Our dealers sell to workshops that rebuild machine tools, and they keep asking for a feed motor to replace worn-out ones without touching the cabinet. I want our own brushed DC servo motor with a built-in tachogenerator, 2,000 a year. It must give 10 N m continuously from standstill to 2,000 rpm, and 40 N m in short bursts. The existing drives supply 200 V DC, 12 A continuous and 48 A for two seconds, and expect 20 V per 1,000 rpm back. They also need a contact that opens if the motor overheats. Creep feeds must run smoothly.

It bolts to a standard FF165 flange: 130 j6 spigot, 3.5 high, four 11 mm holes on a 165 circle. The shaft end is 24 k6 x 50 with an 8 x 7 key and an M8 centre hole. Expect a 1,000 N belt pull at the middle of the shaft end, and give me 20,000 hours from the bearings. It hangs from its flange in 40 °C air, with coolant and swarf about, so IP54. The space on the machines is 550 mm behind the flange, 160 wide and 210 high over everything, plugs included. Keep it under 35 kg; two people lift it in.

Dealers do the service with ordinary tools. Motor brushes must change from outside with the motor in place, and nobody should have to find the main brushes' neutral position again after a strip-down. Leave 40 mm free inside the back and a blanked M25 cable entry, because some customers will want a holding brake later. Factory cost should stay under about €650. I'd rather use the length we have than pay for expensive materials.

# The design

The drive fixes the electrical side. At 2,000 rpm (209 rad/s), 200 V allows a torque constant of little more than 0.9 N m/A, and 10 N m from 12 A needs at least 0.83. I aim for 0.90. The other hard limits are the 160 mm width, the closed body and the price.

**Torque from cheap magnets**

Rare-earth magnets would make a shorter motor, but there are 550 mm to fill and a cost to hold, so I take ferrite and length. Four poles, each a row of four bought tiles, give a mean area of 63 x 199 mm. Counting on 0.30 T there, a pole carries 3.8 mWb; that is an estimate to be tested.

The armature is 90 mm across and 180 long, in a 91.4 bore, so the air gap is 0.7. Its 31 slots hold 93 coils of 4 turns, or 744 conductors in two paths: 4 x 744 x 0.0038 / (2π x 2) = 0.90 N m/A. The 210 m of 1.32 mm wire gives 0.66 ohm. The slots are skewed by one pitch to soften the pull of the teeth at creep feed.

The tiles are 15 mm thick, which carries them through the 48 A peak. At a pole's edge the armature then sets 17,900 / 2π x 0.59 = 1,690 A against the magnet, about 111 kA/m. With some 55 kA/m from the magnet's own working point, that stays well under the ferrite's 300.

The yoke carries the flux and is also the frame. A round steel tube inside the same width would leave the tie rods out in the swarf. A square casting in ductile iron takes them through its corners, and where the corner is thinnest, 7.9 mm, it sees 1.9 mWb / (7.9 x 200 mm²) = 1.2 T. It is sand cast on one core, then bored and broached.

**Brushes in the corners**

A brush with 10 mm of wear, its spring and a screw cap reach 89 mm from the axis. On the flats that makes 178 mm over two caps, against 160 allowed. On the diagonals the caps sit 1.5 mm below the bevelled corners, and a screwdriver reaches them past the terminal box.

The poles lie behind the flats, so the brushes stand between them. With equal coil leads they would give no torque there. I therefore run each coil's start lead nearly straight to its bar, 2.4 degrees round, and throw the finish lead 87.6 degrees.

Neutral is fixed by form. Holding bars between the poles slide in keyways in the yoke, a dowel clocks the brush housing to the yoke, and a dog-point screw clocks each brush holder. A dealer can strip the motor and rebuild it without searching for the main brushes' neutral.

Each brush is 12.5 x 8 mm and carries half the current, 6 A on 1 cm². The spring gives 4 N new and 2.7 N after 10 mm of wear. The brass guide is live, so it is moulded into a phenolic holder and closed by a plastic cap. Current leaves the braid through a sprung contact plate, so the cap's plastic never has to hold a contact tight. The commutator is a bought moulded unit of 93 bars, with about 200 x 4 / 93 = 8.6 V between neighbours.

**Shaft, bearings and speed signal**

The bearings stand 347.5 mm apart and the belt pulls 50 mm in front of the first. That puts 1,000 x 397.5 / 347.5 = 1,144 N on the front bearing, about 1.19 kN with its share of the armature. A 6205 (14 kN) would last about 14,000 hours at 2,000 rpm; a 6206 (19.5 kN) reaches about 37,000. So the 6206 goes in front, held both ways, and a 6205 behind slides in its bore against a wave spring as the shaft warms and grows. The shaft is C45, turned and ground.

A separate tachogenerator would need a coupling, whose wind-up sits inside the speed loop. I buy a frameless one and key its armature straight onto the shaft behind the rear bearing. Its brush boxes stand 2 mm behind the housing's rear face, so they open sideways once the cover is off.

**A closed body that hangs from its flange**

A fan would draw in mist and swarf, so the body cools itself. I estimate 290 W of loss when hot. Over about 0.3 m² at 16 W/m²K that is 60 K, so the frame reaches about 100 °C. That burns a hand, so a hot-surface warning sign is riveted to each side of the yoke, since the brushes are reached from both, and the service sheet must have the supply locked off and the motor cool before anyone changes its brushes. The seals that run on the shaft are FKM and the leads class H.

The drive shield and brush housing are A356, gravity die cast: their corners are thick and get bored, and pressure casting would trap gas there. All the end castings and covers come to about 4 kg; in iron they would take the motor past 35 kg. The thin rear cover, terminal box and lid are pressure die cast in A380.

Pockets in the shield's corners take the mounting bolts and the tie-rod nuts, with 35 mm between flange and rod ends, enough for a hex-head M10 x 25. Even the whole 300 N hung 250 mm behind the joint is 75 N m; with 43 N m more from the rear bearing when the belt pulls upward, each upper M6 rod carries about 470 N.

The plugs face forward over the body and add no length. Power runs to two studs, through the roof to the upper brush guides, and by links to the opposite ones. Three clips hold the links about 8 mm outside the commutator's risers. A 125 °C thermostat stands in the air of the rear end turns.

**Assembly and service**

The front bearing is clamped into the shield on the bench. The armature is stacked, wound, skimmed and balanced on two open steel rings, then pressed into that bearing. It enters the magnetised yoke from the drive end on a guide, because the magnets pull it sideways. The brush housing closes the back; brushes, tachogenerator, terminal box and cover follow. Stripping runs in reverse. The tachogenerator's brush ring and armature must come off before the brush housing, since the armature cannot pass the housing's throat.

**Check against the brief**

- 10 N m on 12 A: to be tested cold, where the estimated flux gives 11.4 A. Missed hot: ferrite loses about 0.2% per K, the constant falls to about 0.76, and 10 N m takes some 13.6 A. At 12 A it gives about 9 N m. A 14 A setting would recover it but touches the cabinet, and more ferrite would need 0.83 x 0.90 / 0.76 x 209 = 205 V cold, before any drop in the winding. Question to the buyer: will 9 N m hot and 36 in bursts do, or do we redesign for dearer samarium-cobalt, which fades far less? At 0.04% per K over some 80 K it loses 3%, so 10 N m would take 11.4 / 0.97 = 11.8 A hot, which must be tested.
- 40 N m: to be tested cold, where the same flux gives 45 A, up to about 1,800 rpm. Missed hot, at about 36 N m; the same question covers it.
- 2,000 rpm at 10 N m: to be tested. Cold it needs about 198 of the 200 V, so slightly strong magnets would cost some speed until the motor warms.
- Heat: to be tested. I estimate the winding at 146 °C against 155 for class F. Long standstill under load, which heats a few commutator bars, needs its own test.
- Overheating contact: fitted; its setting is to be tested.
- Tachogenerator: met by the bought set's rating, 20 V per 1,000 rpm. Its own neutral is still set by hand, in slots. Its AlNiCo poles may weaken when the armature is drawn out, so its maker must say whether a strip-down needs a keeper.
- Flange and shaft end: met in size, with a 130 j6 spigot 3.5 high, four 11 mm holes on 165, and a 24 x 50 end with its 8 x 7 key and M8 hole. The end is drawn at 24.01, inside k6, but the k6 limits still have to go on the shaft.
- Bearings: met for fatigue, about 37,000 hours at the front against 20,000. Grease life in both hot bearings is to be worked out and tested.
- IP54 and smooth creep: to be tested. The gaskets are NBR, which the hot frame takes to its usual limit of about 100 °C; they must pass an ageing test or change to FKM.
- Space: met, 498 mm of 550 behind the flange, 145.2 of 160 wide over the warning signs' rivets and 187.5 of 210 high.
- Mass: about 30 kg, an estimate that meets 35.
- Brushes from outside: not shown. Within the 160 mm width, 80 x √2 - 89 = 24 mm stay free beyond a cap, too little for a 25 mm brush. Question to the buyer: is there open room beside the motor, and below it for the lower two? If not, the brush gear must be laid out anew.
- Ordinary tools: met for brushes and covers, with a screwdriver and a hex key. Missed for a full strip-down, which also needs the armature's guide. We must supply dealers with one that bolts on with ordinary tools; it has to be designed and tried.
- Main brushes' neutral: met, fixed by form. The dowel's play, 0.1 mm at 75 mm from the axis, is 0.08 degrees, against 3.9 from bar to bar.
- Brake option: met for room and leads, with 45 mm behind the shaft's end against 40, the M25 entry blanked and a plugged hole through the roof. Missed for the brake's hub: a brake has to be chosen, and a seat for it worked out on the shaft.
- Cost: not costed. It has to be worked out for 2,000 a year against the €650. Ferrite, the bought commutator and the bought tachogenerator serve it.

**Fading magnets, missing guide**

The model below still has ferrite magnets, and no guide for dealers or seat for a brake's hub. The guide, the seat, the shaft end's k6 limits, the service sheet, which is still to be written, the costing, and the buyer's answers on hot torque and room for the brushes hold up its release.

design.py (build123d, millimetres) builds the pieces and their assembly, and ends with product, the parts list, where each made piece names the folder of its shop programs. Part 1 of 3:

FILE: design.py
"""Brushed permanent-magnet DC feed servo motor with tachogenerator: 10 N m, 2,000 rpm, 200 V, 12 A.

Pieces on the motor's axis are drawn with z along it, toward the rear, and y up.
A station is a distance behind the flange face. Turned sections are lists of (diameter, z).
"""
import functools
import math

from build123d import *


# ---- Body
SQUARE, BODY = 142, 141                 # drive shield; yoke, brush housing and cover
AXIS_H, FLAT_R = SQUARE / 2, BODY / 2
CORNER_R = 20                           # shield and yoke
BEVEL_D, BEVEL_BLEND = 181, 12          # crowned corners of brush housing and cover
YOKE_AT, HOUSING_AT, HOUSING_END, MOTOR_END = 74, 298, 421, 498
REGISTER_D, REGISTER_L, REGISTER_PLAY = 172, 4.5, 0.04
FLATS, DIAGONALS = (0, 90, 180, 270), (45, 135, 225, 315)
LEAD_IN = 0.5
DRAFT, STOCK = 2, 1.5                   # gravity die castings
GASKET, SQUEEZED = 1.5, 1.2
PITCH = {3: 0.5, 4: 0.7, 5: 0.8, 6: 1, 8: 1.25, 10: 1.5}
CLEAR = {3: 3.4, 4: 4.5, 5: 5.5, 6: 6.6}
TAP_DRILL = {3: 2.5, 4: 3.3, 5: 4.2, 6: 5, 8: 6.8}
SPRING_WASHER = {4: (7.6, 4.1, 0.9), 5: (9.2, 5.1, 1.2)}  # DIN 127 B, pressed flat
SEAL_WASHER_T = 1

# ---- Drive shield; its face is IEC 60072 FF165
FLANGE_T, FLANGE_BEVEL, FLANGE_HOLE, FLANGE_PCD = 14, 8, 11, 165
SPIGOT_D, SPIGOT_H, SPIGOT_BORE = 130, 3.5, 119
SPIGOT_FIT, SPIGOT_TRUE = (-0.011, 0.014), 0.04          # j6, and its position to the bearing seat
NECK_END, NECK_R = 60, 71.5             # the pockets' floors, from the axis
RECESS, RIBS, RIB_W, RIB_TOP, HUB_D = 10, 8, 3.5, 2, 48
HUB_AT = 1                              # behind the shaft's shoulder, so that a pulley runs clear
SHIELD_WALL, SHIELD_FLOOR, BOSS_D, WEB_W = 5, 15, 75, 5
SEAL_D, SEAL_W, SEAL_AT, THROAT_D = 42, 7, 1.5, 41       # DIN 3760 seal; the circlip passes the throat
CAP_SCREW, CAP_SCREW_R, CAP_SCREW_SEAT, SPOT_D = 5, 38, 10.5, 10
BEARING_CAP_D, BEARING_CAP_T, ABUTMENT_D, CLAMP_GAP = 88, 6, 55, 0.25
PILOT_L, PILOT_PLAY = 2.5, 0.1          # the bearing cap enters the seat
RELIEF_AT = 14.5                        # room for the circlip
DOWEL_D, DOWEL_L, DOWEL_XY, DOWEL_DEPTH = 4, 12, (40, 63), 8
DOWEL_CLEAR = 4.2                       # the registers centre, and a dowel at each end of the yoke clocks
TIE_D, TIE_R, TIE_AT, TIE_L, TIE_THREAD = 6, 79.5, 49, 261, 16

# ---- Bearings (bore, outside, width)
FRONT_BEARING, FRONT_BEARING_AT = (30, 62, 16), 17
REAR_BEARING, REAR_BEARING_AT = (25, 52, 15), 365
WAVE_GAP = 3                            # the washer's free height is 4.5
CIRCLIP_T, CIRCLIP_GROOVE = 1.5, (28.6, 1.6)  # DIN 471

# ---- Field
YOKE_L = HOUSING_AT - YOKE_AT
YOKE_BORE, YOKE_STEP_D, LOBE_W, LOBE_R = 122, 118, 22, 83.5
KEYWAY_W, KEYWAY_R, TONGUE_PLAY = 25, 64, 0.2            # in the mouth of each lobe, for a holding bar
MAGNET_BORE, MAGNET_ARC, MAGNET_AT, TILE_L, TILES = 91.4, 68, 86, 50, 4  # air gap 0.7
MAGNET_L, BOND = TILE_L * TILES, 0.15   # a mandrel sets the bore, and the resin takes up the tiles' 0.1 of scatter
TILE_PLAY, BAR_PLAY = 0.2, 0.2          # mm between tiles, degrees between tile and holding bar; the resin fills both
CAGE_T, CAGE_BORE, CAGE_PLAY, CAGE_SCREW, CAGE_SCREW_R = 2, 96, 0.6, 4, 56
YOKE_STEP = MAGNET_AT + MAGNET_L + CAGE_T - YOKE_AT
PLATE_SIZE, PLATE_AT, PLATE_RIVETS, RIVET_D = (74, 37, 0.5), 190, 66, 2.5
SIGN_SIZE, SIGN_AT, SIGN_RIVETS = (50, *PLATE_SIZE[1:]), 262, 42  # a warning sign on each side

# ---- Armature
CORE_D, CORE_BORE, CORE_AT, SHEET_T, SHEETS = 90, 32, 96, 0.5, 360
CORE_L = SHEET_T * SHEETS
CORE_MIDDLE = CORE_AT + CORE_L / 2
SLOTS, TOOTH_W, SLOT_ROOT, SLOT_TOP, SLOT_MOUTH = 31, 2.4, 23, 43.5, 2.5
SKEW = 360 / SLOTS / CORE_L             # degrees a millimetre: one slot pitch in all
DISC_T, DISC_D, DISC_PLAY = 2, 89, 0.6  # the bore clears the knurl's crests
RING_D, RING_L = 40, 8
LINER_T, LINER_OUT, LINER_LAP, SLOT_PLAY, WEDGE_T = 0.2, 3, 5, 0.03, 1
SEPARATOR_R, SEPARATOR_LEG = 35, 2      # halves the slot's area
HEAD_D, HEAD_BORE, HEAD_L, HEAD_GAP = 86, 46, 24, 7
BAND_W, BAND_T, BANDS_AT = 14, 1, (70, 286, 301)
BARS, MICA_T, COMM_D, COMM_AT, TRACK_L = 93, 0.6, 65, 316, 28
RISER_D, RISER_L, RISER_SLOT, BAR_UNDER, FOOT_R, UNDERCUT = 86, 6, (1.3, 2.7), 28.5, 25, 1
COMM_L = RISER_L + TRACK_L
DOVETAIL_AT, DOVETAIL_ANGLE = 8, 45     # its neck, from each end of a bar
BUSH_BORE, BUSH_D, BUSH_OUT, BUSH_GROOVE = 30, 36, 3, (34.5, 6)
BUSH_L = COMM_L + 2 * BUSH_OUT
FRONT_BALANCE, REAR_BALANCE, BALANCE_L = (62, 35), (58, 30), 7  # outside, seat

# ---- Winding: a two-path wave, three coils a slot
WIRE, COIL_SPAN, BAR_STEP = 1.32, 8, 46  # slots 1 to 9, bars 1 to 47
SLOT_PITCH, BAR_PITCH = 360 / SLOTS, 360 / BARS
BRUSH_SHIFT = DIAGONALS[0] - FLATS[0]   # from a pole's middle to a brush
# The leads are lopsided, so that a coil's sides lie between the poles while its bars pass the brushes.
# Angles from a slot, at the middle of the core, to the bar of its middle coil, both in the sense of the skew:
START_THROW = round(BRUSH_SHIFT + (COIL_SPAN * SLOT_PITCH - BAR_STEP * BAR_PITCH) / 2, 1)  # 2.4, from the bottom layer; the commutator is pressed on at this angle
FINISH_THROW = START_THROW + BAR_STEP * BAR_PITCH - COIL_SPAN * SLOT_PITCH                 # 87.6, from the top layer

# ---- Shaft; its end is DIN 748, 24 x 50 with a DIN 6885 key
END_D, END_L, END_CHAMFER, END_TAP, END_TAP_L = 24, 50, 2, 8, 19
KEY = (8, 7, 40, 4)                     # width, height, length, depth in the shaft
COLLAR_D, COLLAR_AT = 38, 55
STUB_D, TACHO_SEAT_D, NUT_D = 20, 12, 10
TACHO_AT, TACHO_L, SHAFT_END = 396, 38, 450
TACHO_KEY, TACHO_KEY_AT = (4, 4, 16, 2.5), 410           # DIN 6885 width, height, length, depth
K5, PRESS = 0.01, 0.03                  # over size at bearing seats and press fits
RING_PRESS = 0.07                       # interference of the rings that sit on plain seats, H7/h7

# ---- Brush housing
HOUSING_L = HOUSING_END - HOUSING_AT
HOUSING_WALL, BRUSH_PAD_R, WALL_AT, WALL_T = 7, 63, 362, 6
REAR_HUB_D, REAR_HUB_END, TACHO_REGISTER, REAR_THROAT_D = 66, 392, (56, 3), 30
TACHO_SCREW, TACHO_SCREW_R = 4, 35
COVER_SCREW, COVER_SCREW_R = 5, 64

# ---- Brush gear; heights count from the motor's axis
BRUSH_AT, CAP_MOUTH, CAP_D, CAP_TOP, CAP_HEAD = 342, 26, 22, 89, 3
CAP_BORE, CAP_PLAY, MOUTH_FLOOR = 25, 0.2, 86.7          # the mouth runs out on the bevel's sides and drains
BRUSH, BRUSH_PLAY = (12.5, 8, 25), 0.1                   # IEC 60136
CAP_RIM, CAP_FLOOR, CAP_SKIRT, CAP_THREAD_L = 72.4, 3.5, (20.6, 3.6), 7.5  # the skirt's bore and depth
CORD, CAP_SEAL_BORE, CAP_GROOVE, CAP_SEAL_R = 1.5, 22.5, (22.6, 2), 83.8   # the groove's root and width
GUIDE_D, GUIDE_PITCH, GUIDE_FOOT, GUIDE_NOSE, GUIDE_NECK_D = 18, 1, 34.5, 3, 16.6
GUIDE_BORE, GUIDE_FOOT_D, GUIDE_KNURL = 10.5, 22.5, (55, 70)
GUIDE_FLAT, GUIDE_TERMINAL_R = 10.4, 44.5                # seat and screw for the cable lugs
CONTACT, CONTACT_BEND_R, BRAID_HOLE = (9.6, 13, 0.4), 0.8, 2
EAR_W, EAR_L, EAR_TIP, EAR_LEAN, EAR_TURN, EAR_PRESS = 7.5, 10, 2, 4, 30, 0.4
HOLDER_D, HOLDER_FOOT, HOLDER_SEAT = 23, 50, 65.5
RIM_GAP = 1                                              # under the cap's rim, where its gate leaves up to 0.5
HOLDER_TOP = CAP_RIM - RIM_GAP
HOLDER_NECK, HOLDER_KEYWAY = (20.2, 4.1), (3.6, 10.9)    # diameter, length; width, floor
HOLDER_PLAY = 0.25                                       # filled by the resin
SET_SCREW, SET_SCREW_L, SET_SCREW_R, DOG = 5, 12, 69, (3.5, 2.5)  # ISO 4028
GUIDE_TOP = CAP_TOP - CAP_FLOOR - CONTACT[2]
BRUSH_TOP = COMM_D / 2 + BRUSH[2]
BRUSH_SPRING = dict(wire=0.6, outer=9.6, active_coils=12, free_length=58, fitted_length=round(GUIDE_TOP - BRUSH_TOP, 1))  # 4 N new, 2.7 N worn by 10

# ---- Tachogenerator
FIELD_D, FIELD_L, BRUSH_RING_T, TACHO_COMM_D, TACHO_BRUSH, TACHO_BOX_R = 82, 28, 3, 26, (6, 4, 13), 36
BRUSH_RING_AT = REAR_HUB_END + FIELD_L
FIELD_BORE, TACHO_BOX, PLUG_D, PLUG_PITCH, PLUG_L = 60, 10, 8, 0.75, 4
TACHO_BRUSH_AT = BRUSH_RING_AT + BRUSH_RING_T + TACHO_BOX / 2
TACHO_SPRING = dict(wire=0.25, outer=3.6, active_coils=11, free_length=21, fitted_length=TACHO_BOX_R - TACHO_COMM_D / 2 - TACHO_BRUSH[2])  # 0.9 N new, 0.5 N worn by 5

# ---- Rear cover
COVER_AT = HOUSING_END + SQUEEZED
COVER_L = MOTOR_END - COVER_AT
COVER_WALL, COVER_DRAFT, CORE_DRAFT = 3, 0.6, 1.2
GROOVE_W, GROOVE_R, LUG_T = 20, 57.5, 9

# ---- Terminal box and lid; x, y and z as in the product, from the middle of the box's foot
BOX_AT, BOX_FOOT, BOX_TOP, BOX_H, BOX_R = 369, (78, 88), (88, 96), 36, 6
BOX_WALL, BOX_END_WALL = 3, 5
LID_SIZE, LID_H, LID_WALL, LID_RIM = (90, 98), 7.5, 3, 4.5
LID_SCREW, LID_SCREWS, LID_SINK_D, LID_SINK, LID_BOSS_D = 5, (75, 82), 11.5, 4.4, 10
ENTRY_Z, ENTRY_FACE = 18, BOX_TOP[1] / 2
POWER = dict(x=-17, flange=33, holes=26, bore=24, body=29.5, body_l=19, tube=25.5, length=47)
SIGNAL = dict(x=19, flange=25, holes=18, bore=14, body=17, body_l=18, tube=12.5, length=36)
FLANGE_SCREW, CONNECTOR_T, CONNECTOR_IN = 3, 2.5, 14
GLAND_X, GLAND_THREAD, GLAND_PITCH, GLAND_D, GLAND_L = 17, 25, 1.5, 32, 35
BOX_SCREW, BOX_SCREWS, BOX_SEAT_D = 5, (56, 64), 9
LEAD_HOLE, POWER_WAY, SIGNAL_WAY, THERMOSTAT_WAY, BRAKE_WAY = 12, (0, -25), (15.5, 29), (17, -20), (-15.5, 29)
LEAD_WAYS = (POWER_WAY, SIGNAL_WAY, THERMOSTAT_WAY, BRAKE_WAY)
TERMINAL, POST_D, POST_H = 4, 9, 8
BLOCK_SCREWS, EARTH_POST = ((-20, 15), (20, 15)), (-28, -12)
BLOCK_T, STUDS, STRIP_WAYS = 8, ((-22, 0.5), (-7, 0.5)), (8, 14, 20, 26)
LUG_SHEET, LUG_L, BARREL_D = 0.8, 12, 4.4


# ---------------------------------------------------------------- shared sketches and features

def polar(r, angle):
    return r * math.cos(math.radians(angle)), r * math.sin(math.radians(angle))


def slope(length, angle):
    return length * math.tan(math.radians(angle))


def corners(size):
    return [(sx * size[0] / 2, sy * size[1] / 2) for sx, sy in ((-1, -1), (1, -1), (1, 1), (-1, 1))]


def both_sides(side):
    """An outline that is symmetric about x, from its upper side."""
    return [(x, -y) for x, y in side] + side[::-1]


def flat(points):
    with BuildSketch() as face:
        Polygon(*points, align=None)
    return face.sketch


def section(points):
    """Half the section of a turned shape, from (diameter, z) points."""
    with BuildSketch(Plane.XZ) as half:
        with BuildLine():
            Polyline([(d / 2, z) for d, z in points], close=True)
        make_face()
    return half.sketch


def sharp_corners(sketch):
    """The vertices of a sketch at which its outline kinks."""
    found = []
    for v in sketch.vertices():
        ways = [e.tangent_at(t) for e in sketch.edges() for t in (0, 1) if (e.position_at(t) - Vector(v)).length < 1e-4]
        if len(ways) == 2 and abs(ways[0].dot(ways[1])) < 0.9995:
            found.append(v)
    return found


def drafted(outline, z, depth, angle, edge_r=0):
    """An outline at z, drawn out by depth (+ or -) and narrowing by angle, with its far edge rounded."""
    with BuildPart() as prism:
        with BuildSketch(Plane.XY.offset(z)):
            add(outline)
        extrude(amount=depth)
        draft([f for f in prism.faces() if abs(f.normal_at().Z) < 0.5], Plane((0, 0, z), z_dir=(0, 0, depth)), angle)
        if edge_r:
            fillet(prism.edges().group_by(Axis.Z)[-1 if depth > 0 else 0], edge_r)
    return prism.part


def cored(d, z, depth, angle, floor_r=0):
    """What a core pin leaves, from its mouth at z toward -z."""
    with BuildSketch() as mouth:
        Circle(d / 2)
    return drafted(mouth.sketch, z, -depth, angle, floor_r)


def drilled(d, depth, thread=0, thread_l=0):
    """A blind hole toward -z with its drill point; a thread stands at its major diameter."""
    mouth = [(thread, 0), (thread, -thread_l), (d, -thread_l)] if thread else [(d, 0)]
    with BuildPart() as hole:
        revolve(section([(0, 0), *mouth, (d, -depth), (0, -depth - slope(d / 2, 31))]), Axis.Z)
    return hole.part


def blind_depth(size, thread_l):
    return thread_l + math.ceil(3 * PITCH[size])


def tapped(size, thread_l):
    return drilled(TAP_DRILL[size], blind_depth(size, thread_l), size, thread_l)


def tube(outer, bore, length):
    with BuildPart() as ring:
        revolve(section([(bore, 0), (outer, 0), (outer, length), (bore, length)]), Axis.Z)
    return ring.part


def body_outline(inset=0):
    """Brush housing and cover: a square with crowned bevels."""
    with BuildSketch() as outline:
        Rectangle(BODY - 2 * inset, BODY - 2 * inset)
        Circle(BEVEL_D / 2 - inset, mode=Mode.INTERSECT)
        fillet(sharp_corners(outline), BEVEL_BLEND - inset)
    return outline.sketch


def octagon(flat_r, diagonal_r, r):
    with BuildSketch() as outline:
        Rectangle(2 * flat_r, 2 * flat_r)
        Rectangle(2 * diagonal_r, 2 * diagonal_r, rotation=45, mode=Mode.INTERSECT)
        fillet(outline.vertices(), r)
    return outline.sketch


def register_cut(z, way):
    """Section that bores the register for the yoke; way points from the yoke's end face, at z, to the lugs' tips."""
    tip = z + way * REGISTER_L
    return [(0, z), (REGISTER_D, z), (REGISTER_D, tip - way * LEAD_IN), (REGISTER_D + 2 * LEAD_IN, tip), (200, tip), (200, tip + way * 5), (0, tip + way * 5)]


def register_room(z, way):
    """The same, as cast."""
    d = REGISTER_D - 2 * STOCK
    return [(0, z + way * STOCK), (d - 3, z + way * STOCK), (d - 1, z + way * (STOCK + 1)), (d, z + way * (STOCK + REGISTER_L)), (0, z + way * (STOCK + REGISTER_L))]


# ---------------------------------------------------------------- drive shield

BOSS_END = FRONT_BEARING_AT + FRONT_BEARING[2] + PILOT_L - CLAMP_GAP
CORES_MEET = (RECESS + SHIELD_FLOOR) / 2


@functools.cache
def shield_casting():
    """The drive shield as it leaves the die."""
    web_top, back = BOSS_END + STOCK, YOKE_AT + STOCK
    room_r = AXIS_H - SHIELD_WALL - slope(back - web_top, DRAFT)
    with BuildSketch() as sectors:
        Circle(SPIGOT_BORE / 2 - 0.8)
        Circle(HUB_D / 2 + 0.6, mode=Mode.SUBTRACT)
        with PolarLocations(SPIGOT_BORE / 4, RIBS, 180 / RIBS):
            Rectangle(SPIGOT_BORE / 2 + 2, RIB_W, mode=Mode.SUBTRACT)
        fillet(sharp_corners(sectors), 3)
    with BuildSketch() as quarters:
        add(octagon(room_r, room_r, 10))
        Circle(BOSS_D / 2, mode=Mode.SUBTRACT)
        with PolarLocations(CAP_SCREW_R, 4):
            Circle(CAP_SCREW + 1.5, mode=Mode.SUBTRACT)
            Rectangle(AXIS_H, WEB_W, mode=Mode.SUBTRACT)
        fillet(sharp_corners(quarters), 3)
    with BuildSketch(Plane.XZ) as notch:
        Polygon((NECK_R, FLANGE_T + 1.5), (NECK_R + 30, FLANGE_T + 0.4), (NECK_R + 30, NECK_END - 0.4), (NECK_R, NECK_END - 1.5), align=None)
        fillet(notch.vertices().group_by(Axis.X)[0], 2)
    with BuildPart() as corner_pocket:
        extrude(notch.sketch, SQUARE / 4, both=True)
    with BuildPart() as casting:
        with BuildSketch(Plane.XY.offset(-STOCK)) as flange:
            Rectangle(SQUARE, SQUARE)
            chamfer(flange.vertices(), FLANGE_BEVEL)
        extrude(amount=NECK_END / 2 + STOCK)
        with BuildSketch(Plane.XY.offset(NECK_END / 2)):
            RectangleRounded(SQUARE, SQUARE, CORNER_R)
        extrude(amount=back + REGISTER_L - NECK_END / 2)
        with PolarLocations(0, 4, 45):
            add(corner_pocket.part, mode=Mode.SUBTRACT)
        # spigot ring, ribbed recess and the hub of the seal
        top = -SPIGOT_H - STOCK
        revolve(section([(0, top), (SPIGOT_D + 2 * STOCK, top), (SPIGOT_D + 2 * STOCK + 1, -STOCK), (0, -STOCK)]), Axis.Z)
        revolve(section([(0, top), (SPIGOT_BORE + 2 * slope(STOCK, DRAFT), top), (SPIGOT_BORE - 2 * slope(SPIGOT_H + RIB_TOP, DRAFT), RIB_TOP),
                         (HUB_D + 2 * slope(RIB_TOP - HUB_AT, DRAFT), RIB_TOP), (HUB_D, HUB_AT), (0, HUB_AT)]), Axis.Z, mode=Mode.SUBTRACT)
        for sector in sectors.faces():
            add(drafted(sector, RIB_TOP, RECESS - RIB_TOP, DRAFT, 2), mode=Mode.SUBTRACT)
        # room for the end turns, and four webs to the bearing's boss
        revolve(section(register_room(YOKE_AT, 1)), Axis.Z, mode=Mode.SUBTRACT)
        add(drafted(octagon(room_r, room_r, 10), web_top, back - web_top, -DRAFT), mode=Mode.SUBTRACT)
        for quarter in quarters.faces():
            add(drafted(quarter, web_top, SHIELD_FLOOR - web_top, DRAFT, 2), mode=Mode.SUBTRACT)
        # cored bore
        seal, throat, seat = SEAL_D - 2 * STOCK, THROAT_D - 2 * STOCK, FRONT_BEARING[1] - 2 * STOCK
        revolve(section([(0, HUB_AT), (seal, HUB_AT), (throat - 0.5, CORES_MEET), (throat + 0.5, FRONT_BEARING_AT + 0.5),
                         (seat - 4, FRONT_BEARING_AT + 0.5), (seat - 1.2, FRONT_BEARING_AT + 2), (seat, web_top), (0, web_top)]), Axis.Z, mode=Mode.SUBTRACT)
    return casting.part


# Bearing seat, from the boss's face inward
SHIELD_SEAT = [(BEARING_CAP_D + 4, BOSS_END), (FRONT_BEARING[1] + 2 * LEAD_IN, BOSS_END), (FRONT_BEARING[1], BOSS_END - LEAD_IN), (FRONT_BEARING[1], FRONT_BEARING_AT),
               (ABUTMENT_D, FRONT_BEARING_AT), (ABUTMENT_D, RELIEF_AT), (THROAT_D, RELIEF_AT), (THROAT_D, SEAL_AT + SEAL_W - 2)]
SEAL_SEAT = [(SEAL_D + 4 * LEAD_IN, HUB_AT - LEAD_IN), (SEAL_D, HUB_AT + LEAD_IN), (SEAL_D, SEAL_AT + SEAL_W), (THROAT_D - 2, SEAL_AT + SEAL_W)]
SPIGOT = [(SPIGOT_BORE - 3, -SPIGOT_H), (SPIGOT_D - 2 * LEAD_IN, -SPIGOT_H), (SPIGOT_D, LEAD_IN - SPIGOT_H), (SPIGOT_D, 0), (194, 0)]


def make_drive_shield():
    with BuildPart() as shield:
        add(shield_casting())
        revolve(section(register_cut(YOKE_AT, 1)), Axis.Z, mode=Mode.SUBTRACT)
        revolve(section([(0, NECK_END), (SHIELD_SEAT[0][0], NECK_END), *SHIELD_SEAT, (0, SHIELD_SEAT[-1][1])]), Axis.Z, mode=Mode.SUBTRACT)
        revolve(section([(0, SEAL_SEAT[0][1]), *SEAL_SEAT, (0, SEAL_SEAT[-1][1])]), Axis.Z, mode=Mode.SUBTRACT)
        revolve(section([(SPIGOT[0][0], -10), *SPIGOT, (SPIGOT[-1][0], -10)]), Axis.Z, mode=Mode.SUBTRACT)
        # corner pockets, with flat seats for the mounting bolts and the tie rods' nuts
        with BuildSketch(Plane.XY.offset(FLANGE_T)):
            with PolarLocations(NECK_R + 15, 4, 45):
                Rectangle(30, SQUARE / 2)
        extrude(amount=NECK_END - FLANGE_T, mode=Mode.SUBTRACT)
        with PolarLocations(FLANGE_PCD / 2, 4, 45):
            Hole(FLANGE_HOLE / 2, FLANGE_T)
        with Locations((0, 0, YOKE_AT)), PolarLocations(TIE_R, 4, 45):
            Hole(CLEAR[TIE_D] / 2, YOKE_AT - NECK_END)
        with PolarLocations(CAP_SCREW_R, 4):
            Hole(CLEAR[CAP_SCREW] / 2, BOSS_END + 1)
            Hole(SPOT_D / 2, CAP_SCREW_SEAT)
        with Locations((*DOWEL_XY, YOKE_AT)):
            add(drilled(DOWEL_CLEAR, DOWEL_DEPTH), mode=Mode.SUBTRACT)
    return shield.part


PILOT_D = FRONT_BEARING[1] - PILOT_PLAY
BEARING_CAP_OUTSIDE = [(PILOT_D - 2 * LEAD_IN, 0), (PILOT_D, LEAD_IN), (PILOT_D, PILOT_L), (BEARING_CAP_D, PILOT_L), (BEARING_CAP_D, PILOT_L + BEARING_CAP_T)]


def make_bearing_cap():
    """Its pilot enters the seat and draws the front bearing's outer ring against the shoulder, with 3 N m on each screw"""
    with BuildPart() as cap:
        revolve(section([(ABUTMENT_D, 0), *BEARING_CAP_OUTSIDE, (ABUTMENT_D, PILOT_L + BEARING_CAP_T)]), Axis.Z)
        with PolarLocations(CAP_SCREW_R, 4):
            Hole(CAP_SCREW / 2)
    return cap.part


def make_tie_rod():
    with BuildPart() as rod:
        Cylinder(TIE_D / 2, TIE_L, align=(Align.CENTER, Align.CENTER, Align.MIN))
        chamfer(rod.edges().filter_by(GeomType.CIRCLE), LEAD_IN)
    return rod.part


# ---------------------------------------------------------------- yoke and field

def yoke_room(bore):
    """The bore, with a lobe in each corner for a tie rod."""
    with BuildSketch() as room:
        Circle(bore / 2)
        for angle in DIAGONALS[:2]:
            SlotOverall(2 * LOBE_R, LOBE_W, rotation=angle)
    return room.sketch


def yoke_spigot(z, way):
    """The register on an end face at z; way points into the yoke."""
    d = REGISTER_D - REGISTER_PLAY
    return [(d - 2 * LEAD_IN, z), (d, z + way * LEAD_IN), (d, z + way * (REGISTER_L + 0.2)), (192, z + way * (REGISTER_L + 0.2))]


YOKE_SEAT = [(YOKE_BORE + 2, 0), (YOKE_BORE, 1), (YOKE_BORE, YOKE_STEP), (YOKE_STEP_D, YOKE_STEP), (YOKE_STEP_D, YOKE_L)]
# Rating plate and one sign on the +x side, the other sign opposite: (angle, station)
RIVET_SPOTS = [(a, middle + way * pitch / 2) for a, middle, pitch in ((180, PLATE_AT, PLATE_RIVETS), (180, SIGN_AT, SIGN_RIVETS), (0, SIGN_AT, SIGN_RIVETS)) for way in (-1, 1)]
RIVET_DEPTH, RIVET_HEAD = 5, 1.6


def make_yoke():
    with BuildPart() as yoke:
        with BuildSketch():
            RectangleRounded(BODY, BODY, CORNER_R)
            add(yoke_room(YOKE_STEP_D - 4), mode=Mode.SUBTRACT)
        extrude(amount=YOKE_L)
        revolve(section([(0, 0), *YOKE_SEAT, (0, YOKE_L)]), Axis.Z, mode=Mode.SUBTRACT)
        for z, way in ((0, 1), (YOKE_L, -1)):
            spigot = yoke_spigot(z, way)
            revolve(section([*spigot, (spigot[-1][0], z)]), Axis.Z, mode=Mode.SUBTRACT)
        with BuildSketch():
            for angle in DIAGONALS[:2]:
                Rectangle(2 * KEYWAY_R, KEYWAY_W, rotation=angle)
        extrude(amount=YOKE_L, mode=Mode.SUBTRACT)
        with Locations(Location((*DOWEL_XY, 0), (180, 0, 0)), (*DOWEL_XY, YOKE_L)):
            add(drilled(DOWEL_D, DOWEL_DEPTH), mode=Mode.SUBTRACT)
        with Locations(*[Rot(0, 0, a) * Location((FLAT_R, 0, z - YOKE_AT), (0, 90, 0)) for a, z in RIVET_SPOTS]):
            add(drilled(RIVET_D, RIVET_DEPTH), mode=Mode.SUBTRACT)
    return yoke.part


def make_magnet():
    front, rear, back = TILE_PLAY / 2, TILE_L - TILE_PLAY / 2, YOKE_BORE - 2 * BOND
    with BuildPart() as tile:
        revolve(section([(MAGNET_BORE, front), (back, front), (back, rear), (MAGNET_BORE, rear)]), Axis.Z, MAGNET_ARC)
        chamfer(tile.edges().filter_by(Axis.Z), 1)
    return tile.part


def holding_bar_outline():
    """Fills the gap between two poles; its tongue slides in a keyway of the yoke, centres the poles on the flats and takes their torque."""
    half, inner, outer = (90 - MAGNET_ARC) / 2 - BAR_PLAY, MAGNET_BORE / 2 + 2, YOKE_BORE / 2 - 0.4
    tip, shoulder, tongue = polar(inner, half), polar(outer, half), (KEYWAY_W - TONGUE_PLAY) / 2
    side = [(CAGE_SCREW_R - 4, 2), (CAGE_SCREW_R - 2, 4.5), (CAGE_SCREW_R - 2, tip[1] - 1), (tip[0], tip[1] - 2.2), tip, shoulder, (outer - 0.4, tongue), (KEYWAY_R - 1, tongue),
            (KEYWAY_R - 1, tongue - 2.8), (CAGE_SCREW_R + 2, tongue - 5), (CAGE_SCREW_R + 2, 4.5), (CAGE_SCREW_R + 4, 2)]
    return [(round(x, 2), round(y, 2)) for x, y in both_sides(side)]


CAGE_THREAD = 10


def make_holding_bar():
    with BuildPart() as bar:
        with BuildSketch():
            Polygon(*holding_bar_outline(), align=None)
        extrude(amount=MAGNET_L)
        with Locations(Location((CAGE_SCREW_R, 0, 0), (180, 0, 0)), (CAGE_SCREW_R, 0, MAGNET_L)):
            add(tapped(CAGE_SCREW, CAGE_THREAD), mode=Mode.SUBTRACT)
    return bar.part


def make_cage_ring():
    with BuildPart() as ring:
        with BuildSketch():
            Circle((YOKE_BORE - CAGE_PLAY) / 2)
            Circle(CAGE_BORE / 2, mode=Mode.SUBTRACT)
        extrude(amount=CAGE_T)
        with PolarLocations(CAGE_SCREW_R, 4, 45):
            Hole(CLEAR[CAGE_SCREW] / 2)
    return ring.part


PLATE_R, PLATE_HOLE = 3, 2.8


def riveted_plate(size, rivets):
    with BuildPart() as plate:
        with BuildSketch():
            RectangleRounded(*size[:2], PLATE_R)
        extrude(amount=size[2])
        with GridLocations(rivets, 0, 2, 1):
            Hole(PLATE_HOLE / 2)
    return plate.part


def make_rating_plate():
    return riveted_plate(PLATE_SIZE, PLATE_RIVETS)


def make_warning_sign():
    return riveted_plate(SIGN_SIZE, SIGN_RIVETS)


# ---------------------------------------------------------------- armature

SHOULDER_AT = CORE_AT - DISC_T
BUSH_AT = COMM_AT - BUSH_OUT
FRONT_SEAT_END = FRONT_BEARING_AT + FRONT_BEARING[2]
REAR_SEAT_END = REAR_BEARING_AT + REAR_BEARING[2] + 1
THREAD_AT = TACHO_AT + TACHO_L - 1
# Straight knurls under the core and the commutator: (diameter, from, to); every ring sits behind its knurl, on a plain seat
KNURLS = [(CORE_BORE, CORE_AT + 4, CORE_AT + CORE_L - 4), (BUSH_BORE, BUSH_AT + 10, COMM_AT + COMM_L - 4)]
# Steps from the front: (diameter, from, to)
SHAFT_STEPS = [(END_D + K5, -END_L, 0), (FRONT_BEARING[0] + K5, 0, FRONT_SEAT_END), (FRONT_BALANCE[1] + PRESS, FRONT_SEAT_END, COLLAR_AT), (COLLAR_D, COLLAR_AT, SHOULDER_AT),
               (CORE_BORE + PRESS, SHOULDER_AT, BUSH_AT), (BUSH_BORE + PRESS, BUSH_AT, REAR_BEARING_AT), (REAR_BEARING[0] + K5, REAR_BEARING_AT, REAR_SEAT_END),
               (STUB_D, REAR_SEAT_END, TACHO_AT), (TACHO_SEAT_D - 0.02, TACHO_AT, THREAD_AT), (NUT_D, THREAD_AT, SHAFT_END)]
THREAD_RELIEF = (7.8, 3)
END_SINK, KEY_END_PLAY = 10, 0.2        # the keyways are P9
KEYWAYS = [(KEY, END_D, -END_L / 2), (TACHO_KEY, TACHO_SEAT_D, TACHO_KEY_AT)]


def shaft_outline(steps=SHAFT_STEPS):
    """The steps as one outline, with a lead-in on each edge."""
    points = []
    for k, (d, start, end) in enumerate(steps):
        first, last = k == 0, k == len(steps) - 1
        a, b = END_CHAMFER if first else LEAD_IN, 1.2 if last else LEAD_IN
        points += [(d - 2 * a, start), (d, start + a)] if first or steps[k - 1][0] < d else [(d, start)]
        points += [(d, end - b), (d - 2 * b, end)] if last or steps[k + 1][0] < d else [(d, end)]
    return points


def make_shaft():
    with BuildPart() as shaft:
        revolve(section([(0, -END_L), *shaft_outline(), (0, SHAFT_END)]), Axis.Z)
        for (root, width), z in ((CIRCLIP_GROOVE, FRONT_BEARING_AT - CIRCLIP_GROOVE[1]), (THREAD_RELIEF, THREAD_AT)):
            revolve(section([(root, z), (COLLAR_D, z), (COLLAR_D, z + width), (root, z + width)]), Axis.Z, mode=Mode.SUBTRACT)
        for (width, height, length, depth), seat, z in KEYWAYS:
            with BuildSketch(Plane.XZ.offset(depth - seat / 2)):
                with Locations((0, z)):
                    SlotOverall(length + KEY_END_PLAY, width - PRESS, rotation=90)
            extrude(amount=-height, mode=Mode.SUBTRACT)
        # DIN 332 D centre hole
        with Locations(Location((0, 0, -END_L), (180, 0, 0))):
            add(tapped(END_TAP, END_TAP_L), mode=Mode.SUBTRACT)
        revolve(section([(0, -END_L), (END_SINK, -END_L), (0, slope(END_SINK / 2, 60) - END_L)]), Axis.Z, mode=Mode.SUBTRACT)
    return shaft.part


def slot_half_width(x, inset=0):
    """The teeth are parallel, so the slot widens outward."""
    half = math.pi / SLOTS
    return x * math.tan(half) - (TOOTH_W / 2 + inset) / math.cos(half)


def slot_outline():
    """One slot along +x, with its mouth."""
    return both_sides([(SLOT_ROOT, slot_half_width(SLOT_ROOT)), (SLOT_TOP, slot_half_width(SLOT_TOP)), (SLOT_TOP, SLOT_MOUTH / 2), (CORE_D / 2 + 0.6, SLOT_MOUTH / 2)])


def slotted_disc(outer, bore, thickness):
    with BuildPart() as disc:
        with BuildSketch():
            Circle(outer / 2)
            Circle(bore / 2, mode=Mode.SUBTRACT)
            with PolarLocations(0, SLOTS):
                Polygon(*slot_outline(), align=None, mode=Mode.SUBTRACT)
        extrude(amount=thickness)
    return disc.part


def make_lamination():
    """Electrical sheet M400-50A, sold with its insulating coat (EN 10342 EC-5) within the 0.5"""
    return slotted_disc(CORE_D, CORE_BORE, SHEET_T)


def make_end_disc():
    """Keeps the end turns off the last lamination's edges; a class F moulding. Both its faces seat, so it is gated on a tooth's tip, 0.5 inside the core's diameter"""
    return slotted_disc(DISC_D, CORE_BORE + DISC_PLAY, DISC_T)


def ring_bore(seat):
    """Core and commutator share the seats of two rings, so the interference comes off the bore."""
    return round(seat + PRESS - RING_PRESS, 2)


def pressed_ring(outer, seat, length):
    with BuildPart() as ring:
        add(tube(outer, ring_bore(seat), length))
        chamfer(ring.edges().filter_by(GeomType.CIRCLE), LEAD_IN)
    return ring.part


def make_press_ring():
    """Holds the stack against the shaft's collar"""
    return pressed_ring(RING_D, CORE_BORE, RING_L)


# The balancing rings lie in the open on the finished armature. A flat milled 9 deep takes 300 g mm off either; 125 g mm may stay in all (G2.5).
def make_front_balancing_ring():
    return pressed_ring(*FRONT_BALANCE, BALANCE_L)


def make_rear_balancing_ring():
    return pressed_ring(*REAR_BALANCE, BALANCE_L)


def slot_wall(*corners):
    """Points along one wall of a slot, from (radius, inset) pairs."""
    return [(x, slot_half_width(x, inset)) for x, inset in corners]


def skewed(outline, beyond):
    """An outline drawn along its skewed slot, from the middle of the core, and beyond both ends of it."""
    half = CORE_L / 2 + beyond
    start = outline.face().rotate(Axis.Z, -SKEW * half).translate((0, 0, -half))
    return Solid.extrude_linear_with_rotation(start, (0, 0, -half), (0, 0, 2 * half), 2 * SKEW * half)


LINER_IN, LINER_TOP = SLOT_PLAY + LINER_T, SLOT_TOP - WEDGE_T - 2 * SLOT_PLAY
FLAP_UNDER = LINER_TOP - 2 * LINER_T - SLOT_PLAY
COIL_IN = LINER_IN + SLOT_PLAY          # the wires' distance from the teeth


def make_slot_liner():
    """Both edges are folded over the coils and lap each other under the wedge."""
    root, floor, lap = SLOT_ROOT + SLOT_PLAY, SLOT_ROOT + LINER_IN, LINER_LAP / 2
    sides = []
    for top in (LINER_TOP, FLAP_UNDER + LINER_T):
        sides.append([*slot_wall((root, SLOT_PLAY), (top, SLOT_PLAY)), (top, -lap), (top - LINER_T, -lap), *slot_wall((top - LINER_T, LINER_IN), (floor, LINER_IN))])
    with BuildPart() as liner:
        add(skewed(flat([*[(x, -y) for x, y in sides[0]], *sides[1][::-1]]), DISC_T + LINER_OUT))
    return liner.part


def make_layer_separator():
    """A channel over the bottom coil sides, which lie at nearly the whole voltage against the top ones."""
    leg, under, inside = SEPARATOR_R - SEPARATOR_LEG, SEPARATOR_R - LINER_T, COIL_IN + LINER_T
    with BuildPart() as separator:
        add(skewed(flat(both_sides(slot_wall((under, inside), (leg, inside), (leg, COIL_IN), (SEPARATOR_R, COIL_IN)))), DISC_T + LINER_OUT))
    return separator.part


def make_slot_wedge():
    with BuildSketch() as strip:
        with Locations((SLOT_TOP - WEDGE_T / 2 - SLOT_PLAY, 0)):
            Rectangle(WEDGE_T, 2 * slot_half_width(LINER_TOP, SLOT_PLAY))
    with BuildPart() as wedge:
        add(skewed(strip.sketch, DISC_T + LINER_OUT))
    return wedge.part


HEAD_AT, RISER_AT = CORE_L / 2 + HEAD_GAP, COMM_AT - CORE_MIDDLE  # from the middle of the core


def coil_sides():
    """The bottom and the top layer of one slot."""
    leg, under, inside = SEPARATOR_R - SEPARATOR_LEG - SLOT_PLAY, SEPARATOR_R - LINER_T - SLOT_PLAY, COIL_IN + LINER_T + SLOT_PLAY
    bottom = slot_wall((SLOT_ROOT + COIL_IN, COIL_IN), (leg, COIL_IN), (leg, inside), (under, inside))
    top = slot_wall((SEPARATOR_R + SLOT_PLAY, COIL_IN), (FLAP_UNDER - SLOT_PLAY, COIL_IN))
    return [skewed(flat(both_sides(side)), HEAD_GAP) for side in (bottom, top)]


def riser_wires():
    """A start lead, which runs straight from its slot to the floor of its riser's slit, and the finish lead that ends its throw on top of it."""
    head, bend, floor = HEAD_AT + HEAD_L, RISER_AT - 1, RISER_D / 2 - RISER_SLOT[1]
    rest = (FINISH_THROW - SKEW * HEAD_AT) * (bend - head) / (bend - HEAD_AT)
    with BuildPart() as wires:
        for r, leaves in ((floor + WIRE / 2, (floor - 5, 0)), (floor + 1.5 * WIRE, polar(floor + WIRE, -rest))):
            with BuildSketch(Plane.XY.offset(bend)) as wire:
                with Locations((r, 0)):
                    Rectangle(WIRE, WIRE)
            extrude(amount=RISER_AT + RISER_L - bend)
            run = Vector(*leaves, head) - Vector(r, 0, bend)
            extrude(wire.sketch, run.length, dir=run.normalized())
    return wires.part


def make_winding():
    """93 coils of 4 turns; a slot's 24 wires fill 70% of its 69 mm2 (d squared, over the enamel)."""
    with BuildPart() as winding:
        with BuildSketch(Plane.XZ) as heads:
            with Locations(*[((HEAD_D + HEAD_BORE) / 4, way * (HEAD_AT + HEAD_L / 2)) for way in (-1, 1)]):
                Rectangle((HEAD_D - HEAD_BORE) / 2, HEAD_L)
            chamfer(heads.vertices().group_by(Axis.Y)[0], 2)
        revolve(axis=Axis.Z)
        with PolarLocations(0, SLOTS):
            add(coil_sides())
        with PolarLocations(0, BARS, START_THROW):
            add(riser_wires())
    return winding.part


def make_band():
    return tube(HEAD_D + 2 * BAND_T, HEAD_D, BAND_W)


# ---------------------------------------------------------------- brush housing and brush gear

WALL_Z, HUB_Z = WALL_AT - HOUSING_AT, REAR_HUB_END - HOUSING_AT
SPRING_SEAT_Z = REAR_BEARING_AT + REAR_BEARING[2] + WAVE_GAP - HOUSING_AT
REAR_SEAT_D = REAR_BEARING[1] + 0.02    # the outer ring slides
HOUSING_SEAT = [(REAR_SEAT_D + 4, WALL_Z - 1), (REAR_SEAT_D, WALL_Z + 1), (REAR_SEAT_D, SPRING_SEAT_Z), (REAR_THROAT_D, SPRING_SEAT_Z), (REAR_THROAT_D, HUB_Z)]
TACHO_SEAT = [(FIELD_D + 4, HUB_Z), (TACHO_REGISTER[0] + 2 * LEAD_IN, HUB_Z), (TACHO_REGISTER[0], HUB_Z - LEAD_IN), (TACHO_REGISTER[0], HUB_Z - TACHO_REGISTER[1]), (REAR_THROAT_D - 2, HUB_Z - TACHO_REGISTER[1])]
TIE_DEPTH, COVER_THREAD, TACHO_THREAD = 14, 12, 11
ROOF_DEPTH = 14                         # holes through the top wall
BRUSH_Z = BRUSH_AT - HOUSING_AT
SET_SCREW_SINK = BRUSH_Z - CAP_BORE / 2 - SET_SCREW_L  # drilled clear down to the thread
SEAL_LEAD = MOUTH_FLOOR - slope((CAP_MOUTH - CAP_BORE) / 2, 60)
# A brush bore, from the bevel inward: (diameter, height)
BRUSH_BORE = [(CAP_MOUTH, BEVEL_D / 2 + 1), (CAP_MOUTH, MOUTH_FLOOR), (CAP_BORE, SEAL_LEAD), (CAP_BORE, HOLDER_SEAT), (HOLDER_D, HOLDER_SEAT), (HOLDER_D, HOLDER_FOOT)]


def on_roof(x, y):
    """A place under the terminal box, in the housing's coordinates."""
    return -x, FLAT_R, BOX_AT + y - HOUSING_AT


@functools.cache
def housing_casting():
    """The brush housing as it leaves the die."""
    back, hub_top, floor = HOUSING_L + STOCK, HUB_Z + STOCK, WALL_Z + WALL_T
    with BuildSketch() as rear_room:
        add(body_outline(HOUSING_WALL + 1))
        with PolarLocations(COVER_SCREW_R, 4):
            Circle(8, mode=Mode.SUBTRACT)
        fillet(sharp_corners(rear_room), 3)
    with BuildSketch() as quarters:
        add(rear_room.sketch)
        Circle(REAR_HUB_D / 2, mode=Mode.SUBTRACT)
        with PolarLocations(TACHO_SCREW_R, 4):
            Circle(TACHO_SCREW + 1.5, mode=Mode.SUBTRACT)
            Rectangle(AXIS_H, WEB_W, mode=Mode.SUBTRACT)
        fillet(sharp_corners(quarters), 3)
    with BuildPart() as casting:
        with BuildSketch(Plane.XY.offset(-REGISTER_L - STOCK)):
            add(body_outline())
        extrude(amount=back + REGISTER_L + STOCK)
        revolve(section(register_room(0, -1)), Axis.Z, mode=Mode.SUBTRACT)
        # commutator room; its corners carry the tie rods and the brush holders
        add(drafted(octagon(FLAT_R - HOUSING_WALL + 1, BRUSH_PAD_R + 1, 10), -STOCK, WALL_Z + STOCK, DRAFT, 3), mode=Mode.SUBTRACT)
        # tachogenerator room, with the ribbed bearing hub
        add(drafted(rear_room.sketch, hub_top, back - hub_top, -DRAFT), mode=Mode.SUBTRACT)
        for quarter in quarters.faces():
            add(drafted(quarter, hub_top, floor - hub_top, DRAFT, 1.5), mode=Mode.SUBTRACT)
        # cored bore
        seat, throat = REAR_BEARING[1] - 2 * STOCK, REAR_THROAT_D - 2 * STOCK
        revolve(section([(0, WALL_Z), (seat, WALL_Z), (seat - 1.2, SPRING_SEAT_Z - 3), (seat - 4, SPRING_SEAT_Z - STOCK), (throat, SPRING_SEAT_Z - STOCK), (throat - 1, hub_top), (0, hub_top)]), Axis.Z, mode=Mode.SUBTRACT)
    return casting.part


def make_brush_housing():
    with BuildPart() as brush_bore:
        revolve(section([(0, BRUSH_BORE[0][1]), *BRUSH_BORE, (0, BRUSH_BORE[-1][1])]), Axis.Z)
    with BuildPart() as housing:
        add(housing_casting())
        revolve(section(register_cut(0, -1)), Axis.Z, mode=Mode.SUBTRACT)
        revolve(section([(0, WALL_Z - 1), *HOUSING_SEAT, (0, HUB_Z)]), Axis.Z, mode=Mode.SUBTRACT)
        revolve(section([(0, HOUSING_L), (TACHO_SEAT[0][0], HOUSING_L), *TACHO_SEAT, (0, TACHO_SEAT[-1][1])]), Axis.Z, mode=Mode.SUBTRACT)
        split(bisect_by=Plane.XY.offset(HOUSING_L), keep=Keep.BOTTOM)
        with Locations(*[Rot(0, 0, angle) * Location((0, 0, BRUSH_Z), (0, 90, 0)) for angle in DIAGONALS]):
            add(brush_bore.part, mode=Mode.SUBTRACT)
        # set screws that clock the holders, and the dowel that clocks the brushes to the poles
        with PolarLocations(SET_SCREW_R, 4, 45):
            Hole(CLEAR[SET_SCREW] / 2, SET_SCREW_SINK)
            Hole(SET_SCREW / 2, BRUSH_Z)
        with Locations(Location((*DOWEL_XY, 0), (180, 0, 0))):
            add(drilled(DOWEL_CLEAR, DOWEL_DEPTH), mode=Mode.SUBTRACT)
        with Locations(*[Location((*polar(TIE_R, angle), 0), (180, 0, 0)) for angle in DIAGONALS]):
            add(tapped(TIE_D, TIE_DEPTH), mode=Mode.SUBTRACT)
        with Locations((0, 0, HOUSING_L)), PolarLocations(COVER_SCREW_R, 4):
            add(tapped(COVER_SCREW, COVER_THREAD), mode=Mode.SUBTRACT)
        with Locations((0, 0, HUB_Z)), PolarLocations(TACHO_SCREW_R, 4):
            add(tapped(TACHO_SCREW, TACHO_THREAD), mode=Mode.SUBTRACT)
        for d, spots in ((BOX_SCREW, corners(BOX_SCREWS)), (TERMINAL, [EARTH_POST]), (LEAD_HOLE, LEAD_WAYS)):
            with Locations(*[Location(on_roof(*xy), (-90, 0, 0)) for xy in spots]):
                Hole(d / 2, ROOF_DEPTH)
    return housing.part


# Guide, holder and contact plate are drawn with z outward and x toward the drive end.
CAP_H = CAP_TOP - CAP_RIM
GUIDE_L, GUIDE_FOOT_L = GUIDE_TOP - GUIDE_FOOT, HOLDER_FOOT - GUIDE_FOOT
GUIDE_THREAD = (CAP_RIM + CAP_SKIRT[1] - GUIDE_FOOT, GUIDE_L - GUIDE_NOSE)
# From the nose to the thread's start
GUIDE_END = [(GUIDE_NECK_D, GUIDE_L), (GUIDE_NECK_D, GUIDE_THREAD[1]), (GUIDE_D, GUIDE_THREAD[1] - (GUIDE_D - GUIDE_NECK_D) / 2), (GUIDE_D, GUIDE_THREAD[0])]


def guide_blank():
    """The outside of the brush guide, from its foot; the stem has a straight knurl, which keys it in the holder against the cap's torque."""
    with BuildPart() as blank:
        revolve(section([(0, GUIDE_L), *GUIDE_END, (GUIDE_NECK_D, GUIDE_THREAD[0]), (GUIDE_NECK_D, GUIDE_FOOT_L), (GUIDE_FOOT_D, GUIDE_FOOT_L), (GUIDE_FOOT_D, 0), (0, 0)]), Axis.Z)
        with Locations((GUIDE_FLAT, 0, 0)):
            Box(GUIDE_FOOT_D, GUIDE_FOOT_D, GUIDE_L, align=(Align.MIN, Align.CENTER, Align.MIN), mode=Mode.SUBTRACT)
    return blank.part


def make_brush_guide():
    with BuildPart() as guide:
        add(guide_blank())
        with BuildSketch():
            Rectangle(BRUSH[0] + BRUSH_PLAY, BRUSH[1] + BRUSH_PLAY)
            Circle(GUIDE_BORE / 2)
        extrude(amount=GUIDE_L, mode=Mode.SUBTRACT)
        with Locations(Location((GUIDE_FLAT, 0, GUIDE_TERMINAL_R - GUIDE_FOOT), (0, 90, 0))):
            Hole(TERMINAL / 2, GUIDE_FLAT)
    return guide.part


def make_brush_holder():
    """Insulation, moulded round the guide. Its keyway sets the brush parallel to the bars; its neck, inside the cap's skirt, gives 7 mm of creepage"""
    seat, top, body, collar = HOLDER_SEAT - HOLDER_FOOT, HOLDER_TOP - HOLDER_FOOT, HOLDER_D - HOLDER_PLAY, CAP_BORE - HOLDER_PLAY
    (neck, neck_l), (width, floor) = HOLDER_NECK, HOLDER_KEYWAY
    with BuildPart() as holder:
        revolve(section([(GUIDE_NECK_D, 0), (2 * GUIDE_FLAT, 0), (body, 1.5), (body, seat), (collar, seat), (collar, top - 0.2), (neck, top), (neck, top + neck_l - 0.1), (GUIDE_NECK_D, top + neck_l)]), Axis.Z)
        with Locations((floor, 0, 0)):
            Box(collar, width, top, align=(Align.MIN, Align.CENTER, Align.MIN), mode=Mode.SUBTRACT)
    return holder.part


def cap_moulding():
    """The brush cap before it is grooved and tapped, from its rim."""
    skirt, skirt_l = CAP_SKIRT
    with BuildPart() as cap:
        with BuildSketch():
            Circle((CAP_BORE - CAP_PLAY) / 2)
        extrude(amount=CAP_H - CAP_HEAD, taper=0.5)
        with BuildSketch(Plane.XY.offset(CAP_H - CAP_HEAD)):
            Circle(CAP_D / 2)
        extrude(amount=CAP_HEAD, taper=1)
        fillet(cap.edges().group_by(Axis.Z)[-1], 1.2)
        for d, start, end in ((skirt, 0, skirt_l), (GUIDE_D - GUIDE_PITCH, skirt_l, CAP_H - CAP_FLOOR)):
            with BuildSketch(Plane.XY.offset(start)):
                Circle(d / 2)
            extrude(amount=end - start, taper=0.5, mode=Mode.SUBTRACT)
        with BuildSketch(Plane.XY.offset(CAP_H)):
            SlotOverall(14, 2, rotation=90)
        extrude(amount=-1.6, taper=2, mode=Mode.SUBTRACT)
    return cap.part


CAP_GROOVE_Z = (CAP_SEAL_R - CAP_RIM - CAP_GROOVE[1] / 2, CAP_SEAL_R - CAP_RIM + CAP_GROOVE[1] / 2)


def make_brush_cap():
    """Its O-ring seals on the housing's bore just under the mouth, squeezed by 20%."""
    with BuildPart() as cap:
        add(cap_moulding())
        Hole(GUIDE_D / 2, CAP_SKIRT[1] + CAP_THREAD_L)
        with Locations((0, 0, CAP_GROOVE_Z[0])):
            add(tube(CAP_MOUTH, *CAP_GROOVE), mode=Mode.SUBTRACT)
    return cap.part

# The middle of the strip at an ear's root; the knee is drawn into the brush way's wall by EAR_PRESS
EAR_X = (BRUSH[0] + BRUSH_PLAY - CONTACT[2]) / 2 + EAR_PRESS - EAR_L * math.sin(math.radians(EAR_LEAN))
CONTACT_CORNER = 1


def make_contact_plate():
    """The braid is soldered into it. Two ears spring against the brush way with 5 N each, carry the current and stop it turning; the cap only keeps it in"""
    width, length, sheet = CONTACT
    root = Vector(EAR_X, sheet / 2)
    knee = root + Vector(polar(EAR_L, EAR_LEAN - 90))
    tip = knee + Vector(polar(EAR_TIP, EAR_LEAN - EAR_TURN - 90))
    with BuildPart() as plate:
        with BuildSketch():
            RectangleRounded(width, length, CONTACT_CORNER)
        extrude(amount=sheet)
        with BuildSketch(Plane.XZ):
            with BuildLine():
                FilletPolyline((0, sheet / 2), root, knee, tip, radius=CONTACT_BEND_R + sheet / 2)
            trace(line_width=sheet)
            mirror(about=Plane.YZ)
        extrude(amount=EAR_W / 2, both=True)
        Hole(BRAID_HOLE / 2)
    return plate.part


def brush_block(size, track_d):
    """A brush, from the middle of its running face."""
    with BuildPart() as brush:
        with Locations((0, 0, size[2] / 2 - 0.5)):
            Box(size[0], size[1], size[2] + 1)
        with Locations((0, 0, -track_d / 2)):
            Cylinder(track_d / 2, size[0], rotation=(0, 90, 0), mode=Mode.SUBTRACT)
    return brush.part


def make_brush():
    with BuildPart() as brush:
        add(brush_block(BRUSH, COMM_D))
        with BuildSketch(Plane.XY.offset(BRUSH[2])):
            Circle(3.8)
        extrude(amount=3)
    return brush.part


def coil(spring):
    """The room that a fitted spring takes"""
    return tube(spring["outer"], spring["outer"] - 2 * spring["wire"], spring["fitted_length"])


def make_brush_spring():
    return coil(BRUSH_SPRING)


def make_tacho_spring():
    return coil(TACHO_SPRING)


# ---------------------------------------------------------------- rear cover

def grooves(grow=0):
    """The four recesses for the cover's screws."""
    with BuildSketch() as recesses:
        with PolarLocations(GROOVE_R + GROOVE_W, 4):
            RectangleRounded(2 * (GROOVE_W + grow), GROOVE_W + 2 * grow, 6 + grow)
    return recesses.sketch


def cover_room():
    with BuildSketch() as room:
        add(body_outline(COVER_WALL))
        add(grooves(COVER_WALL - 0.4), mode=Mode.SUBTRACT)
        fillet(sharp_corners(room), 3.5)
    return room.sketch


def make_rear_cover():
    with BuildPart() as cover:
        add(drafted(body_outline(), 0, COVER_L, COVER_DRAFT, 3.5))
        for groove in grooves(slope(COVER_L - LUG_T, COVER_DRAFT)).faces():
            add(drafted(groove, COVER_L, LUG_T - COVER_L, COVER_DRAFT, 0.8), mode=Mode.SUBTRACT)
        add(drafted(cover_room(), 0, COVER_L - COVER_WALL, CORE_DRAFT, 1.5), mode=Mode.SUBTRACT)
        with BuildSketch(Plane.XY.offset(LUG_T)):
            with PolarLocations(COVER_SCREW_R, 4):
                Circle(CLEAR[COVER_SCREW] / 2)
        extrude(amount=-LUG_T, taper=-3, mode=Mode.SUBTRACT)
    return cover.part


def cover_gasket_outline():
    with BuildSketch() as sheet:
        add(body_outline(0.4))
        with BuildSketch(mode=Mode.SUBTRACT) as window:
            add(body_outline(HOUSING_WALL - 1))
            with PolarLocations(COVER_SCREW_R, 4):
                Circle(7, mode=Mode.SUBTRACT)
            fillet(sharp_corners(window), 2)
        with PolarLocations(COVER_SCREW_R, 4):
            Circle(CLEAR[COVER_SCREW] / 2, mode=Mode.SUBTRACT)
    return sheet.sketch


def make_cover_gasket():
    with BuildPart() as gasket:
        extrude(cover_gasket_outline(), GASKET)
    return gasket.part


# ---------------------------------------------------------------- terminal box

PAD_STOCK, LID_THREAD = 0.5, 12
ROOM_TOP = (BOX_TOP[0] - 2 * BOX_WALL, BOX_TOP[1] - 2 * BOX_END_WALL)


def box_room_outline(width, length, grow, boss_r, blend):
    """A room with a boss in each corner for a screw of the lid."""
    with BuildSketch() as room:
        Rectangle(width, length)
        with GridLocations(LID_SCREWS[0] + LID_BOSS_D, LID_SCREWS[1] + LID_BOSS_D, 2, 2):
            RectangleRounded(2 * (LID_BOSS_D + grow), 2 * (LID_BOSS_D + grow), boss_r, mode=Mode.SUBTRACT)
        fillet(sharp_corners(room), blend)
    return room.sketch


@functools.cache
def box_casting():
    """The terminal box as it leaves the die."""
    lean = slope(BOX_H - BOX_WALL, 1.8)
    with BuildPart() as room:
        with BuildSketch(Plane.XY.offset(BOX_WALL)):
            add(box_room_outline(BOX_FOOT[0] - 2 * BOX_WALL + 1.6, ROOM_TOP[1] - 2 * lean, lean, 3.5, 1.5))
        with BuildSketch(Plane.XY.offset(BOX_H)):
            add(box_room_outline(*ROOM_TOP, 0, LID_BOSS_D / 2, 1.5))
        loft(ruled=True)
        fillet(room.edges().group_by(Axis.Z)[0], 0.7)
        # posts for the terminal block and the earth screw
        with Locations(*BLOCK_SCREWS, EARTH_POST):
            add(cored(POST_D, POST_H, POST_H, -4), mode=Mode.SUBTRACT)
        fillet([e for e in room.edges().group_by(Axis.Z)[0] if e.is_closed], 0.7)
    with BuildPart() as casting:
        with BuildSketch():
            RectangleRounded(*BOX_FOOT, BOX_R - 1)
        with BuildSketch(Plane.XY.offset(BOX_H)):
            RectangleRounded(*BOX_TOP, BOX_R)
        loft(ruled=True)
        # upright pads for the connectors and the gland
        with BuildSketch():
            for x, width, way in ((POWER["x"], POWER["flange"], -1), (SIGNAL["x"], SIGNAL["flange"], -1), (GLAND_X, GLAND_D, 1)):
                with Locations((x, way * (ENTRY_FACE + PAD_STOCK - 5))):
                    Rectangle(width, 10)
        extrude(amount=BOX_H, taper=-1)
        # seats that bear on the bare housing, carry the earth and limit the gasket's squeeze
        with Locations(*corners(BOX_SCREWS), EARTH_POST):
            add(cored(BOX_SEAT_D, 0, SQUEEZED, 8))
        add(room.part, mode=Mode.SUBTRACT)
        with GridLocations(*LID_SCREWS, 2, 2):
            add(cored(TAP_DRILL[LID_SCREW] - 0.2, BOX_H, 16, 2.4), mode=Mode.SUBTRACT)
    return casting.part


def flange_screws(connector):
    return [(connector["x"] + x, ENTRY_Z + z) for x, z in corners((connector["holes"], connector["holes"]))]


def make_terminal_box():
    with BuildPart() as box:
        add(box_casting())
        Box(SQUARE, 2 * ENTRY_FACE, SQUARE, mode=Mode.INTERSECT)
        with BuildSketch(Plane.XZ.offset(ENTRY_FACE)):
            for connector in (POWER, SIGNAL):
                with Locations((connector["x"], ENTRY_Z)):
                    Circle(connector["bore"] / 2)
                with Locations(*flange_screws(connector)):
                    Circle(FLANGE_SCREW / 2)
        extrude(amount=-BOX_END_WALL - 3, mode=Mode.SUBTRACT)
        with Locations(Location((GLAND_X, ENTRY_FACE, ENTRY_Z), (-90, 0, 0))):
            Hole(GLAND_THREAD / 2, BOX_END_WALL + 3)
        with Locations((0, 0, BOX_H)), GridLocations(*LID_SCREWS, 2, 2):
            add(tapped(LID_SCREW, LID_THREAD), mode=Mode.SUBTRACT)
        for d, spots in ((CLEAR[BOX_SCREW], corners(BOX_SCREWS)), (LEAD_HOLE, LEAD_WAYS), (TERMINAL, BLOCK_SCREWS), (CLEAR[TERMINAL], [EARTH_POST])):
            with Locations(*spots):
                Hole(d / 2, POST_H)
    return box.part


def make_lid():
    hollow = box_room_outline(LID_SIZE[0] - 2 * LID_RIM, LID_SIZE[1] - 2 * LID_RIM - 2, 2.5, LID_SINK_D / 2 + 1, 2)
    with BuildPart() as lid:
        with BuildSketch():
            RectangleRounded(*LID_SIZE, BOX_R + 1.5)
        extrude(amount=LID_H, taper=2)
        fillet(lid.edges().group_by(Axis.Z)[-1], 1)
        add(drafted(hollow, 0, LID_H - LID_WALL, 5, 1.2), mode=Mode.SUBTRACT)
        with GridLocations(*LID_SCREWS, 2, 2):
            add(cored(LID_SINK_D, LID_H, LID_SINK, 5, 0.7), mode=Mode.SUBTRACT)
            add(cored(CLEAR[LID_SCREW] + 1.1, LID_H, LID_H, 4), mode=Mode.SUBTRACT)
    return lid.part
